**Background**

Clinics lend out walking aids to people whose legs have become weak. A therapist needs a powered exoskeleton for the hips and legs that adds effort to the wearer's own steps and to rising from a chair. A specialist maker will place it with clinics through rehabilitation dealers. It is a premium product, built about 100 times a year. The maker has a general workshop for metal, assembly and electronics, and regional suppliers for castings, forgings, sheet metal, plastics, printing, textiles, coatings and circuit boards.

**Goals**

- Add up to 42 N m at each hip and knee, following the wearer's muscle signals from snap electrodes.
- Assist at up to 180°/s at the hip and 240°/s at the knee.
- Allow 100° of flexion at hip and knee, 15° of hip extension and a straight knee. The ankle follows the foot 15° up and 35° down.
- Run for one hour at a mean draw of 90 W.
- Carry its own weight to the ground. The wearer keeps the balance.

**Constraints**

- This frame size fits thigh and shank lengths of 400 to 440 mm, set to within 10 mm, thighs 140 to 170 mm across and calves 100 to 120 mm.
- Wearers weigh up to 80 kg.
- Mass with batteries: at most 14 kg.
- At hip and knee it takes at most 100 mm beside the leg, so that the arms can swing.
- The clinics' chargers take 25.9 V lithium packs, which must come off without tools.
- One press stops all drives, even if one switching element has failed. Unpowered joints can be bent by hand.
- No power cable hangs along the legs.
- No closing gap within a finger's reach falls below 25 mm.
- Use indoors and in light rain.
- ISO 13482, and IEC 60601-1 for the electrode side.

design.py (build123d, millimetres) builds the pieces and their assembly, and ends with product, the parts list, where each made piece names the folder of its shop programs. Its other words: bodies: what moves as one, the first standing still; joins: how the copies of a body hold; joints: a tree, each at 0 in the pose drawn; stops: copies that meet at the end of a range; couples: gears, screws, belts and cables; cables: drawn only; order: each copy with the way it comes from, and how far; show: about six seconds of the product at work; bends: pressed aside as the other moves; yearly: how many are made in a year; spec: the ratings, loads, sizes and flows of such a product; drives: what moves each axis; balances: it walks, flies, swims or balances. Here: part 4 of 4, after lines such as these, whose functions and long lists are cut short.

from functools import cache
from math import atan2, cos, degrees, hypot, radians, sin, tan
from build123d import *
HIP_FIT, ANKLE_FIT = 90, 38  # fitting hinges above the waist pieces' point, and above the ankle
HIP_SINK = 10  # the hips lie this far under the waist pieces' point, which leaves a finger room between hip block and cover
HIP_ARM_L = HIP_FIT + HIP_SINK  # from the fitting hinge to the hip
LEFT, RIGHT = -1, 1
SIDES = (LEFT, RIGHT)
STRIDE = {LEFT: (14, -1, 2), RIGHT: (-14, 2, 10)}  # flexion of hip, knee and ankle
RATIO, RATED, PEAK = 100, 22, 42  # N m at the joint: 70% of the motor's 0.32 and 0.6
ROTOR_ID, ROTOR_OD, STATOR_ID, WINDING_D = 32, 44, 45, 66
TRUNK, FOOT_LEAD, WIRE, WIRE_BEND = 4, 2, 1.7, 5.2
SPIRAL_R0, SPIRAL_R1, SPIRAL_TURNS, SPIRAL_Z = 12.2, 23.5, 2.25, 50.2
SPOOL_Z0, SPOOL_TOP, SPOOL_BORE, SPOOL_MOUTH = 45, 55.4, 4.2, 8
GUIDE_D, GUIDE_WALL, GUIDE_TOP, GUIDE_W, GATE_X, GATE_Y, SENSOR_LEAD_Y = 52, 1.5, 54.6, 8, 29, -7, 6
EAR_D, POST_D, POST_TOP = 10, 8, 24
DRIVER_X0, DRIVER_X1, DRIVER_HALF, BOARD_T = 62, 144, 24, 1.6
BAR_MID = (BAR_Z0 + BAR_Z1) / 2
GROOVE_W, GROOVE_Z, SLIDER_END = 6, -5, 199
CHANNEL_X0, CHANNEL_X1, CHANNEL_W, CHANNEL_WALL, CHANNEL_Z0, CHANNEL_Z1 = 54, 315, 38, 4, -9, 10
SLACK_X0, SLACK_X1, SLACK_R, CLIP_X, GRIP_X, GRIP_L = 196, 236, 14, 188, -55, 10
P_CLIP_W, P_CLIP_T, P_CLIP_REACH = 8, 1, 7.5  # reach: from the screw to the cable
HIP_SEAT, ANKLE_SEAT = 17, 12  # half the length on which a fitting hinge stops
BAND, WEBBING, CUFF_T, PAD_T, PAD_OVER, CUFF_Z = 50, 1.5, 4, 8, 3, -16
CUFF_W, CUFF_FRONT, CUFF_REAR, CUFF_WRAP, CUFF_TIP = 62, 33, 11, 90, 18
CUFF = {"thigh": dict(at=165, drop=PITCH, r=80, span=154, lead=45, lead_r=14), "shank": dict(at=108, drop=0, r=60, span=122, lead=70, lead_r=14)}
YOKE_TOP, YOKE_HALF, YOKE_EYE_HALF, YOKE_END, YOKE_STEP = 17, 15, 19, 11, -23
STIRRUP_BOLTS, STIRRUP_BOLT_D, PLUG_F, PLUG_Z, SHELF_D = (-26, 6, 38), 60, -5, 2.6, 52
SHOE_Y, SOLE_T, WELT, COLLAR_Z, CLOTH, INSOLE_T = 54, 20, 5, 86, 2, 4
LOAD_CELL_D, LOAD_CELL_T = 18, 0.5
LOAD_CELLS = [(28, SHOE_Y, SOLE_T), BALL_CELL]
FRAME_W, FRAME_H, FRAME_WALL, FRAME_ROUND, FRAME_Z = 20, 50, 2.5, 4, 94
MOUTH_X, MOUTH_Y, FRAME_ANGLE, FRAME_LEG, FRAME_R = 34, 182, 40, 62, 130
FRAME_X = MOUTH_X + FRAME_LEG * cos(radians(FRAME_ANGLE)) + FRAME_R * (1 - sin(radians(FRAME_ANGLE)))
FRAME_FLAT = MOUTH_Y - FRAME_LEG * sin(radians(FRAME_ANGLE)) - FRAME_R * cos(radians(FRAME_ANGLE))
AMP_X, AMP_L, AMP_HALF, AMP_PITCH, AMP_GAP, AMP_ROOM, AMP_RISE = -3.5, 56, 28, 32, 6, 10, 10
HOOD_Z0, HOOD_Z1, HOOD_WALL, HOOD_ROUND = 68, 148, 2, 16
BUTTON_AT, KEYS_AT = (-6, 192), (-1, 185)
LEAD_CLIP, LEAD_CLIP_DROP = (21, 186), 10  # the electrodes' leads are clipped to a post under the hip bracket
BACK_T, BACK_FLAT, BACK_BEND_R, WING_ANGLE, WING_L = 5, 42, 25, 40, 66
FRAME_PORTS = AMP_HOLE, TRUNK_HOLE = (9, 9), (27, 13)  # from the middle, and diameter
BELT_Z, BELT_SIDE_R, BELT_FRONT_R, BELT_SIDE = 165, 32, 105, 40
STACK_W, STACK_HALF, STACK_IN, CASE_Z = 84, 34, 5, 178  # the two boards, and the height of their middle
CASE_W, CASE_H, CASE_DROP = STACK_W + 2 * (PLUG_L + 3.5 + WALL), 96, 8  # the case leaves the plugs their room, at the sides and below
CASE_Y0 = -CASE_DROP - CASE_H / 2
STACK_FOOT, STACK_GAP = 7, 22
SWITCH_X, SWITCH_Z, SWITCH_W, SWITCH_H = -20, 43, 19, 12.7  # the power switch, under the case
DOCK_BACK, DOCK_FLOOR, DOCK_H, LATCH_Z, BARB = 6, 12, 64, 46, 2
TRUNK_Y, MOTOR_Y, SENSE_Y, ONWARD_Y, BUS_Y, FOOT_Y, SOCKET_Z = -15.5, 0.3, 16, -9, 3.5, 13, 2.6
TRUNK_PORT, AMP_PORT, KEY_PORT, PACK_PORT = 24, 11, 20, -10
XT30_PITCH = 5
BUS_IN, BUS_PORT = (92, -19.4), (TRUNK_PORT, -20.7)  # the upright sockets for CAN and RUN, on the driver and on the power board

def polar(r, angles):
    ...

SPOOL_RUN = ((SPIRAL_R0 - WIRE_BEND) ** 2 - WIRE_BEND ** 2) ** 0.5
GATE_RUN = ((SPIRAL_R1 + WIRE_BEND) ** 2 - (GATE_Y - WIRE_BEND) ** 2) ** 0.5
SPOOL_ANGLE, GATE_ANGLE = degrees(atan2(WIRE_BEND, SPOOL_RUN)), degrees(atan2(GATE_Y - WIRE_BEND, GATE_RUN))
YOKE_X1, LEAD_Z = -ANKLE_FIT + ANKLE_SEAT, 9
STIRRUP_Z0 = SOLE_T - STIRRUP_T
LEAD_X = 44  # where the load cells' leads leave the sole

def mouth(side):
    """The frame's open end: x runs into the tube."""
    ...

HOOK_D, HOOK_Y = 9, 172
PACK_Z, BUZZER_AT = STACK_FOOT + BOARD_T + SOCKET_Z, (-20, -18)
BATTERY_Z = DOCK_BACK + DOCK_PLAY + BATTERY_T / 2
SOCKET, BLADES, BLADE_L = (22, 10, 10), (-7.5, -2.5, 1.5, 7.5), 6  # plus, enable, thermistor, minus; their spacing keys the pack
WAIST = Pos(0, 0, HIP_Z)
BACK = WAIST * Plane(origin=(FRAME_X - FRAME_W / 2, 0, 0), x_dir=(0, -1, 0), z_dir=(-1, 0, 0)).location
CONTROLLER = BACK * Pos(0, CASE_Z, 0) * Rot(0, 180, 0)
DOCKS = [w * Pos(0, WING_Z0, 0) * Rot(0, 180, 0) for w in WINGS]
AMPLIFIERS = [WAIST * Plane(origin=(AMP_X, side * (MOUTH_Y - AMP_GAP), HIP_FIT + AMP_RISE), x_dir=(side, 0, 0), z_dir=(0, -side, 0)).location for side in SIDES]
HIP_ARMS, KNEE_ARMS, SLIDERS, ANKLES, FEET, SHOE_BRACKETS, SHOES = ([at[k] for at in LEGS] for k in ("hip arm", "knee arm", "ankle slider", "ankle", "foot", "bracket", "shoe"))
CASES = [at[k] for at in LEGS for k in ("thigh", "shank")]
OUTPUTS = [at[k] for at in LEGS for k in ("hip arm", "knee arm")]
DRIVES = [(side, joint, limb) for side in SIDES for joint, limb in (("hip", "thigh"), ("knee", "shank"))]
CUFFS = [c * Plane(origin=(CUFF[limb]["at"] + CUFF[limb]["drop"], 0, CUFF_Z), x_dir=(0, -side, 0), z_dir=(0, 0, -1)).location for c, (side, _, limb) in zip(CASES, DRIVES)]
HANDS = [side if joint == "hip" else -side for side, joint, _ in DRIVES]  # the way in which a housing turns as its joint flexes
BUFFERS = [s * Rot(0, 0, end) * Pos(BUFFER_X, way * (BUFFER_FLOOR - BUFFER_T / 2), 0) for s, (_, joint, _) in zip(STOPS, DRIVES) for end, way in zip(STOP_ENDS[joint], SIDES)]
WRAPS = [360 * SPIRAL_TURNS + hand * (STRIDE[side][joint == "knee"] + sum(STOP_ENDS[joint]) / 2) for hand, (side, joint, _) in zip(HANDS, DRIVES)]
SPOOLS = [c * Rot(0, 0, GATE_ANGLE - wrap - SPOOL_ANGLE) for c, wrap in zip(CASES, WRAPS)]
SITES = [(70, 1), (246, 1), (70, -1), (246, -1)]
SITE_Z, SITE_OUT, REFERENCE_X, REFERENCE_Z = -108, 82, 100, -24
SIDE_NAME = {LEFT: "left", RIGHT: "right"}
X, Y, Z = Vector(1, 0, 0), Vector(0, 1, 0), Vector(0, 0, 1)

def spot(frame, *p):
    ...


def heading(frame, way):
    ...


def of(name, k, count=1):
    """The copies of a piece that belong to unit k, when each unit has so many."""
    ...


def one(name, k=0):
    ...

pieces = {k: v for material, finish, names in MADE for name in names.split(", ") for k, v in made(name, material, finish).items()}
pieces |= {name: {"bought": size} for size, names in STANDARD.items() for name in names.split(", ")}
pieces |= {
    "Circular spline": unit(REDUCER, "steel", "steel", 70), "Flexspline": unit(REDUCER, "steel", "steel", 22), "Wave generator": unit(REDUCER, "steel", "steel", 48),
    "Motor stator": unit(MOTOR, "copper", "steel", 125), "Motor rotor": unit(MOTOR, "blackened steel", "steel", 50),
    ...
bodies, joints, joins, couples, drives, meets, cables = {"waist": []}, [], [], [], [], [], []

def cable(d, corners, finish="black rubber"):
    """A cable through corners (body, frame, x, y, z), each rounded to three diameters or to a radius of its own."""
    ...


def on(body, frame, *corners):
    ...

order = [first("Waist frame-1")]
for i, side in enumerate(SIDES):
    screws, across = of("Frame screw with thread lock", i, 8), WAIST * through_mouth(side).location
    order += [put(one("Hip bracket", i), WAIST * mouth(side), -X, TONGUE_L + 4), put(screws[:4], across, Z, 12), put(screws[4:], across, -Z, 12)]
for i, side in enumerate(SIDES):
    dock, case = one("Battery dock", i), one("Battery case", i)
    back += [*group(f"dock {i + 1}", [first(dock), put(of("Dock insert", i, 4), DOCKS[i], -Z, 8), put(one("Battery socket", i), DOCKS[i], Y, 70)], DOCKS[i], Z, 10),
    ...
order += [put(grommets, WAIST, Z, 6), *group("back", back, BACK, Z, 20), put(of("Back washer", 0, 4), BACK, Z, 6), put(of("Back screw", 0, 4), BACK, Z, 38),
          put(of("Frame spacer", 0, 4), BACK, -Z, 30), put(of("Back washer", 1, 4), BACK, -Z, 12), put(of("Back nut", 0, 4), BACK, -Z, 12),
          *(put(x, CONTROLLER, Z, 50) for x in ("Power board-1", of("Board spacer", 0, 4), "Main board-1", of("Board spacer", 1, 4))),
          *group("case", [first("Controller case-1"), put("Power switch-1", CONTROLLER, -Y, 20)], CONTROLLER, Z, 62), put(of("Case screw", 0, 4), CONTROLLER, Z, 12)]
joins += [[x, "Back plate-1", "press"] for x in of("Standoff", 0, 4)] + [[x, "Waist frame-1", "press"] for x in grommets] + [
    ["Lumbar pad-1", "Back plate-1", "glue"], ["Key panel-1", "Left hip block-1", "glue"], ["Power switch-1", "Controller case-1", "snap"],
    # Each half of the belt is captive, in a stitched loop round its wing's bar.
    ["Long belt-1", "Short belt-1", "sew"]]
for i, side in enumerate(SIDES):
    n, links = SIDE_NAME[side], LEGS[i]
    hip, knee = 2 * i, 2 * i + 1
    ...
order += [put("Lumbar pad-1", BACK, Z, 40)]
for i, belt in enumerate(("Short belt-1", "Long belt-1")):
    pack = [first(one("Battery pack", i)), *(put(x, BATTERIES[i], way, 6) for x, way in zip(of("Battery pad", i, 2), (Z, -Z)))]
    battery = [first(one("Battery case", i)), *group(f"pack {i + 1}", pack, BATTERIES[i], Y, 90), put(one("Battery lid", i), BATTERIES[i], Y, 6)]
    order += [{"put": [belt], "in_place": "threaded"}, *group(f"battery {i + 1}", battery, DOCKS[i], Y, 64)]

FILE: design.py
# Supply rails
#   Motor 25.9 V, 20 A a leg: each pack feeds the leg on its side, through a 20 A fuse and a 23 A relay, and takes that leg's braking energy back.
#     Hip and knee at peak torque and 90 deg/s take 485 W at most, 23 A from an empty pack. The two drivers share a limit of 23 A for 5 s, and 15 A for longer,
#     which the pack's 30 A trip never sees; both drives at rated torque and full speed take 15 A.
#     A resistor charges the rail before its relay closes. Should a pack refuse the charge, a 10 ohm resistor clamps the rail at 31 V, and the drivers brake into their windings.
#   The power switch joins the packs' enable inputs to minus, by a two-core lead from each socket; while it is open, the packs give nothing.
#   Ground: the power board's plated holes tie it to the standoffs and back plate, and the back screws, on seats kept free of coat, to the frame.
#   Logic 5 V, 1 A: step-down converter on the power board, from either pack ahead of the relays, so that logging goes on after a stop.
#   Gates 12 V: step-down converter on each driver, from the motor rail. 3.3 V: a regulator on each of the main, driver and amplifier boards.
#   Electrode side 5 V, floating: isolated converter on each amplifier board, whose CAN link goes through optocouplers.
# Stop button: one contact feeds both relays' coils and the charging; the other takes the main board's ARM to the RUN wire, without which no driver has a gate supply.
#   The main board reads both motor rails, and finds a welded relay.
# Fingers: the controller ends flexion at 100 degrees. At the metal, 5 degrees further on, 25.5 mm are left between an arm and the tail cover.
# Loads and inputs
#   Motors, 8 A rated and 15 A peak: 3 x AWG 18 and an MR30 plug (15 A, 30 A peak) to their driver. Unloaded, a joint makes 370 deg/s, and 300 on an empty pack.
#   Hip driver by the hip trunk, knee driver by the knee trunk: 2 x AWG 16 on XT30 plugs (15 A, 30 A peak), and CAN and RUN on a small plug. No brakes and no fans.
#   Hall sensors, winding thermistor and angle sensor of each drive: its own driver, by two leads.
#   Load sensors, two in each shoe: knee driver, by the foot lead and the foot plug.
#   Electrodes, four pairs and a reference on each leg: amplifier board, by the electrode leads and a locking plug; the amplifier reaches the power board by its own cable.
#   Key panel: left amplifier board. Stop button: power board, by a two-core lead for each contact. Each has a loop that lets its hip block be lifted clear.
#   Main board, with tilt sensor and radio: power board, by the link lead.
# Trunks are fine-stranded ETFE wires (1.7 and 0.7 across) in a braid; each is threaded first, and then gets the plugs of its far end soldered on.
# A trunk turns with its cable tube and is not twisted. Its braid ends in the spool; plus, minus and the lead of CAN and RUN go on side by side through the spiral.
TRUNK_Z, SMALL_PLUG_Z, BUS_RISE = POST_TOP + BOARD_T + SOCKET_Z, POST_TOP + BOARD_T + 2, 11
GROOVE_MID, LOOP_Z, BRAID_TOP = GROOVE_Z + GROOVE_W / 2, 20, SPOOL_Z0 + 0.5


def in_frame(side, out, z, x, port, inlet=None):
    """From a port on the power board's lower edge, down into the frame and along it, so far outside its middle line."""
    turn = (FRAME_X + out, side * (FRAME_FLAT + (FRAME_R + out) * tan(radians(45 - FRAME_ANGLE / 2))), z, FRAME_R + out)
    edge = CASE_Z - STACK_HALF
    jog = [(x, side * port, edge - 5), (x, side * inlet, edge - 15)] if inlet else []
    return on("waist", WAIST, (x, side * port, edge + 2), *jog, (x, side * (inlet or port), z), turn)


def into_drive(arm, k):
    """Along the output arm's groove and up the hollow shaft."""
    return on(arm, OUTPUTS[k], (-40, 0, GROOVE_MID), (0, 0, GROOVE_MID - 0.7), (0, 0, BRAID_TOP))

def spiral(arm, body, k, z, start):
    """One wire from the braid's end through the spool's slot, round the spiral and into the gate."""
    count = 2 * round(WRAPS[k] / 90)
    step, corner = WRAPS[k] / count, lambda r, a, half: polar(r / cos(radians(half)), [a])[0]
    bend = 90 + SPOOL_ANGLE
    out = SPOOL_RUN + WIRE_BEND * tan(radians(bend / 2))
    turns = []
    for j in range(count):
        r = SPIRAL_R0 + (SPIRAL_R1 - SPIRAL_R0) * j / (count - 1)
        turns += on(body if j else arm, SPOOLS[k], (*corner(r, SPOOL_ANGLE + (j + 0.5) * step, step / 2), z, 0.9 * r))
    into = GATE_RUN - WIRE_BEND * tan(radians(45 + GATE_ANGLE / 2))
    return on(arm, SPOOLS[k], (*start, BRAID_TOP), (-0.9, 0, z), (out, 0, z, WIRE_BEND)) + turns + on(body, CASES[k], (into, GATE_Y, z, WIRE_BEND))


def through_sleeve(body, k, d, y, z):
    """From the driver's far edge down through the clip, and once round the oval."""
    low, near, far = CHANNEL_Z1 + P_CLIP_T + d / 2, SLACK_X0 - SLACK_R, SLACK_X1 + SLACK_R
    oval = [(far, -SLACK_R, low), (far, SLACK_R, LOOP_Z), (near, SLACK_R, LOOP_Z), (near, -SLACK_R, LOOP_Z)]
    return on(body, CASES[k], (DRIVER_X1 - 2, y, z), (163, y, z), (177, -SLACK_R, low), *[(*c, SLACK_R) for c in oval], (SLACK_X1, -SLACK_R, LOOP_Z), (275, 0, LOOP_Z), (298, 0, LOOP_Z))


for i, side in enumerate(SIDES):
    n, hip, knee, amp = SIDE_NAME[side], 2 * i, 2 * i + 1, AMPLIFIERS[i]
    board_x = FRAME_X - FRAME_W / 2 + STACK_FOOT + BOARD_T
    cable(TRUNK, in_frame(side, 3, 113.5, board_x + SOCKET_Z, TRUNK_PORT) + on("waist", WAIST * mouth(side), (-41, side * 3, 113.5))
          + on(f"{n} hip arm", HIP_ARMS[i], (14 - HIP_ARM_L, 0, 9), (GRIP_X - 4, 0, GROOVE_MID)) + into_drive(f"{n} hip arm", hip))
    cable(TRUNK, through_sleeve(f"{n} thigh", hip, TRUNK, ONWARD_Y, TRUNK_Z) + on(f"{n} thigh", CASES[hip], (311, 0, GROOVE_MID)) + into_drive(f"{n} knee arm", knee))
    cable(FOOT_LEAD, through_sleeve(f"{n} shank", knee, FOOT_LEAD, FOOT_Y, SMALL_PLUG_Z) + on(f"{n} shank", CASES[knee], (308, 0, 4.2)) + on(f"{n} ankle slider", SLIDERS[i], (-67, 0, 4.2))
          + on(f"{n} ankle", ANKLES[i], (-56, 0, LEAD_Z), (-34, 0, LEAD_Z), (-21, 0, YOKE_TOP + 1.2), (-6, side * -9.3, YOKE_TOP + 1.2), (16, side * -9.3, YOKE_TOP + 1.2))
          + on(f"{n} foot", FEET[i], (17.9, side * PLUG_F, BAR_MID + PLUG_Z), (SHELF_D - 25, side * PLUG_F, BAR_MID + PLUG_Z)))
    for k, name, limb in ((hip, "hip", "thigh"), (knee, "knee", "shank")):
        arm, body, c = f"{n} {name} arm", f"{n} {limb}", CASES[k]
        for j, colour in enumerate(("black rubber", "red rubber")):
            z, y = SPIRAL_Z + WIRE * (j + 0.5), TRUNK_Y + XT30_PITCH * (0.5 - j)
            cable(WIRE, spiral(arm, body, k, z, (-0.9, 0.85 - WIRE * j)) + on(body, c, (39 + j, GATE_Y, z), (48, y, TRUNK_Z), (DRIVER_X0 + 2, y, TRUNK_Z)), colour)
        cable(3.3, on(body, c, (WINDING_D / 2, 0, 44.8), (44, 0, 44.8), (51, MOTOR_Y, TRUNK_Z), (DRIVER_X0 + 2, MOTOR_Y, TRUNK_Z)), "red rubber")
        z, over = SPIRAL_Z + 2 * WIRE + 0.75, POST_TOP + BOARD_T + BUS_RISE
        cable(1.5, spiral(arm, body, k, z, (0.6, 0)) + on(body, c, (GATE_X + 1, GATE_Y, z), (44, GATE_Y - 2, 50), (62, BUS_IN[1], over), (*BUS_IN, over), (*BUS_IN, SMALL_PLUG_Z)), "blue rubber")
        cable(1.5, on(body, c, (WINDING_D / 2, 3.3, 44.5), (43, 3.3, 44.5), (55, SENSE_Y - 2, SMALL_PLUG_Z), (DRIVER_X0, SENSE_Y - 2, SMALL_PLUG_Z)), "grey rubber")
        cable(1.2, on(body, c, (11, SENSOR_LEAD_Y, 48.7), (28, SENSOR_LEAD_Y, 48.7), (39, 14, 48.7), (55, SENSE_Y + 3, SMALL_PLUG_Z), (DRIVER_X0, SENSE_Y + 3, SMALL_PLUG_Z)), "grey rubber")
    cable(1.5, on(f"{n} thigh", CASES[hip], (DRIVER_X1 - 2, BUS_Y, SMALL_PLUG_Z), (DRIVER_X1 + 8, BUS_Y, SMALL_PLUG_Z), (DRIVER_X1 + 8, ONWARD_Y + 3, SMALL_PLUG_Z), (DRIVER_X1 - 2, ONWARD_Y + 3, SMALL_PLUG_Z)), "blue rubber")
    y, z = side * BUS_PORT[0], STACK_FOOT + BOARD_T
    cable(1.5, on("waist", CONTROLLER, (y, BUS_PORT[1], z + 2), (y, BUS_PORT[1], z + BUS_RISE + 1), (y, 1 - STACK_HALF, z + BUS_RISE + 1), (y, 1 - STACK_HALF, z + SOCKET_Z + 3)), "blue rubber")
    for j, (x, _, seat) in enumerate(LOAD_CELLS):
        lane, y, z, film = LEAD_X + 0.8 - 1.6 * j, SHOE_Y + 3, STIRRUP_Z0 - 1, seat + LOAD_CELL_T
        end = [(lane, y, z), (x + 16, y, z), (x + 7, y, seat)] if j else [(lane, y - 12, z), (lane, y, SOLE_T - 1.5), (x + 12, y, film), (x + 8, y, film)]
        lead = [(-PLUG_F, 5, 44 + 2 * j), (-PLUG_F, 11, 44 + 2 * j), (lane, 11, 44 + 2 * j), (lane, 11, z), *end]
        cable(1, on(f"{n} foot", SHOES[i], *[(a, -side * b, c) for a, b, c in lead]), "grey rubber")
    cable(3, in_frame(side, -3, 109.5, board_x + 2, AMP_PORT) + on("waist", WAIST * mouth(side), (-13, -side * 3, 109.5), (-13, -side * 3, 139))
          + on("waist", amp, (0, 39, BOARD_T + 2), (0, AMP_HALF, BOARD_T + 2)))
    # All five leads go from their plug through the clip. The front ones loop out through the hook; all cross the joint on its axis, with a bow to spare.
    waist, thigh = lambda *corners: on("waist", WAIST, *[(x, side * y, *more) for x, y, *more in corners]), lambda *corners: on(f"{n} thigh", CASES[hip], *corners)
    for j, ((dy, dz), (x, way)) in enumerate(zip(polar(1.25, range(0, 360, 72)), SITES + [(REFERENCE_X, 0)])):
        plug, y, z = AMP_X - 5 + 2.5 * j, LEAD_CLIP[1] - P_CLIP_REACH + dy, HIP_FIT - HIP_SEAT - LEAD_CLIP_DROP - P_CLIP_T - TRUNK / 2 + dz
        lead = waist((plug, HOOK_Y, HIP_FIT + AMP_RISE - AMP_HALF), (plug, HOOK_Y, z), (13, y, z), (36 + dz, y, z))
        out = side * way * (SITE_OUT + 3.5)
        if way > 0:
            lead += waist((36 + dz, y - 8, 46 - 2 * j), (-57, HOOK_Y + 12, 52 - 2 * j), (-57 - 2 * j, HOOK_Y + 9, 76), (-57 - 2 * j, HOOK_Y - 28, 76, 12), (-62, HOOK_Y - 24, 12 - HIP_SINK - 2 * j, 20))
        else:
            lead += waist((42 + 2 * j, HOOK_Y + 4, 22 - HIP_SINK, 15))
        lead += waist((2 * j - 4, HOOK_Y - 2, 6 - HIP_SINK)) + thigh((14, side * (4 - 2 * j), -22)) + (thigh((28 + 2 * j, 0.6 * out, -37, 25)) if way else [])
        lead += thigh((130, out * 1.3, SITE_Z + 20), (220, out * 1.3, SITE_Z + 20)) if x > CUFF["thigh"]["at"] else []
        cable(1.5, lead + (thigh((x - 25, out, SITE_Z), (x - 17, out, SITE_Z)) if way else thigh((x - 30, 0, REFERENCE_Z + 3.5), (x - 5, 0, REFERENCE_Z + 3.5))), "grey rubber")
    for pole, colour in ((1, "red rubber"), (-1, "black rubber")):
        cable(2.4, on("waist", DOCKS[i], (-side * SOCKET[0] / 2, DOCK_FLOOR / 2 + 1.3 * pole, BATTERY_Z), (-side * 42, DOCK_FLOOR / 2 + 1.3 * pole, BATTERY_Z))
              + on("waist", CONTROLLER, (side * (CASE_W / 2 + 8), PACK_PORT + 2.5 * pole, PACK_Z), (side * (STACK_W / 2 - 2), PACK_PORT + 2.5 * pole, PACK_Z)), colour)
    z, inside, terminal = PACK_Z + 3, side * (CASE_W / 2 - 8), SWITCH_X + side * 3.5
    cable(1.2, on("waist", DOCKS[i], (-side * SOCKET[0] / 2, DOCK_FLOOR / 2, BATTERY_Z + 2.1), (-side * 42, DOCK_FLOOR / 2, BATTERY_Z + 2.1))
          + on("waist", CONTROLLER, (side * (CASE_W / 2 + 8), PACK_PORT, z), (inside, PACK_PORT, z), (inside, PACK_PORT, SWITCH_Z), (terminal, -28, SWITCH_Z), (terminal, CASE_Y0 + 16, SWITCH_Z)), "yellow rubber")
KEY_LOOP = [(*BUTTON_AT, HOOD_Z1), (*BUTTON_AT, 135), (13, BUTTON_AT[1], 135), (13, 207, 130), (-12, 207, 124), (-12, 182, 124), (-32, 186, 124), (-32, 184, 139)]
cable(1.5, on("waist", WAIST, *[(x, -y, z) for x, y, z in KEY_LOOP]) + on("waist", AMPLIFIERS[0], (KEY_PORT, 39, BOARD_T + 1.5), (KEY_PORT, AMP_HALF, BOARD_T + 1.5)), "grey rubber")
for way in SIDES:
    out, z = -2.2 + way, 129 + way
    loop = [(8, 180.5, z - 5), (-31, 180.5, z - 5), (-31, 196, z - 5), (-14, 196, z - 11), (-6, 208, z - 8), (13, 208, z), (13, BUTTON_AT[1], z), (BUTTON_AT[0] + 6, BUTTON_AT[1], z)]
    cable(1.8, in_frame(RIGHT, out, 113.5, board_x + 2 + way, 0, AMP_HOLE[0] - 1.5) + on("waist", WAIST * mouth(RIGHT), (-5, out, 113.5)) + on("waist", WAIST, *loop), "yellow rubber")
cable(1, on("waist", CONTROLLER, (0, STACK_HALF - 4, STACK_FOOT + BOARD_T + 2), (0, STACK_HALF + 2, STACK_FOOT + BOARD_T + 2),
            (0, STACK_HALF + 2, STACK_FOOT + STACK_GAP + 2 * BOARD_T + 2), (0, STACK_HALF - 4, STACK_FOOT + STACK_GAP + 2 * BOARD_T + 2)), "grey rubber")


def gait(left, right, seconds):
    return {"move": {f"{SIDE_NAME[side]} {name}": angle - drawn for side, angles in zip(SIDES, (left, right))
                     for name, angle, drawn in zip(("hip", "knee", "ankle"), angles, STRIDE[side])}, "seconds": seconds}


product = {
    "name": "Powered lower-body walking exoskeleton",
    "yearly": 100,
    "pieces": pieces,
    "bodies": bodies,
    "joins": joins,
    "joints": joints,
    "stops": meets,
    "bends": [[of("Stop buffer", k, 2)[1], one("Knee arm", k // 2)] for k in (1, 3)],
    "couples": couples,
    "drives": drives,
    "cables": cables,
    "order": order,
    "balances": True,  # it walks only when worn, and the wearer keeps the balance
    "show": [gait((0, 2, 2), (18, 58, 8), 0.7), gait(STRIDE[RIGHT], STRIDE[LEFT], 0.7), gait((18, 58, 8), (0, 2, 2), 0.7), gait(STRIDE[LEFT], STRIDE[RIGHT], 0.7),
             gait((0, 0, 0), (80, 90, 10), 1), gait((0, 0, 0), (0, 0, 0), 0.8), gait((80, 90, 10), (0, 0, 0), 1), gait(STRIDE[LEFT], STRIDE[RIGHT], 0.9)],
    # The mean draw is an estimate. The loads are the drives' peak torque, and what it puts on a cuff and, from both hips, on the belt.
    "spec": {"grams": 12000, "volts": 25.9, "watts": 90, "run_hours": 1,
             "loads": [{"joint": f"left {name}", "newton_metres": PEAK} for name in ("hip", "knee")] + [
                 {"on": f"{limb.title()} cuff-1", "newtons": round(1000 * PEAK / (c["at"] + c["drop"])), "way": heading(frame, X), "at": spot(frame, CUFF_REAR + c["r"], 0, CUFF_T + c["r"])}
                 for frame, (limb, c) in zip(CUFFS, CUFF.items())] + [
                 {"on": "Back plate-1", "newtons": round(2000 * PEAK / (BELT_Z + HIP_SINK)), "way": heading(BACK, Z), "at": spot(BACK, 0, BELT_Z, BACK_T)}]},
}
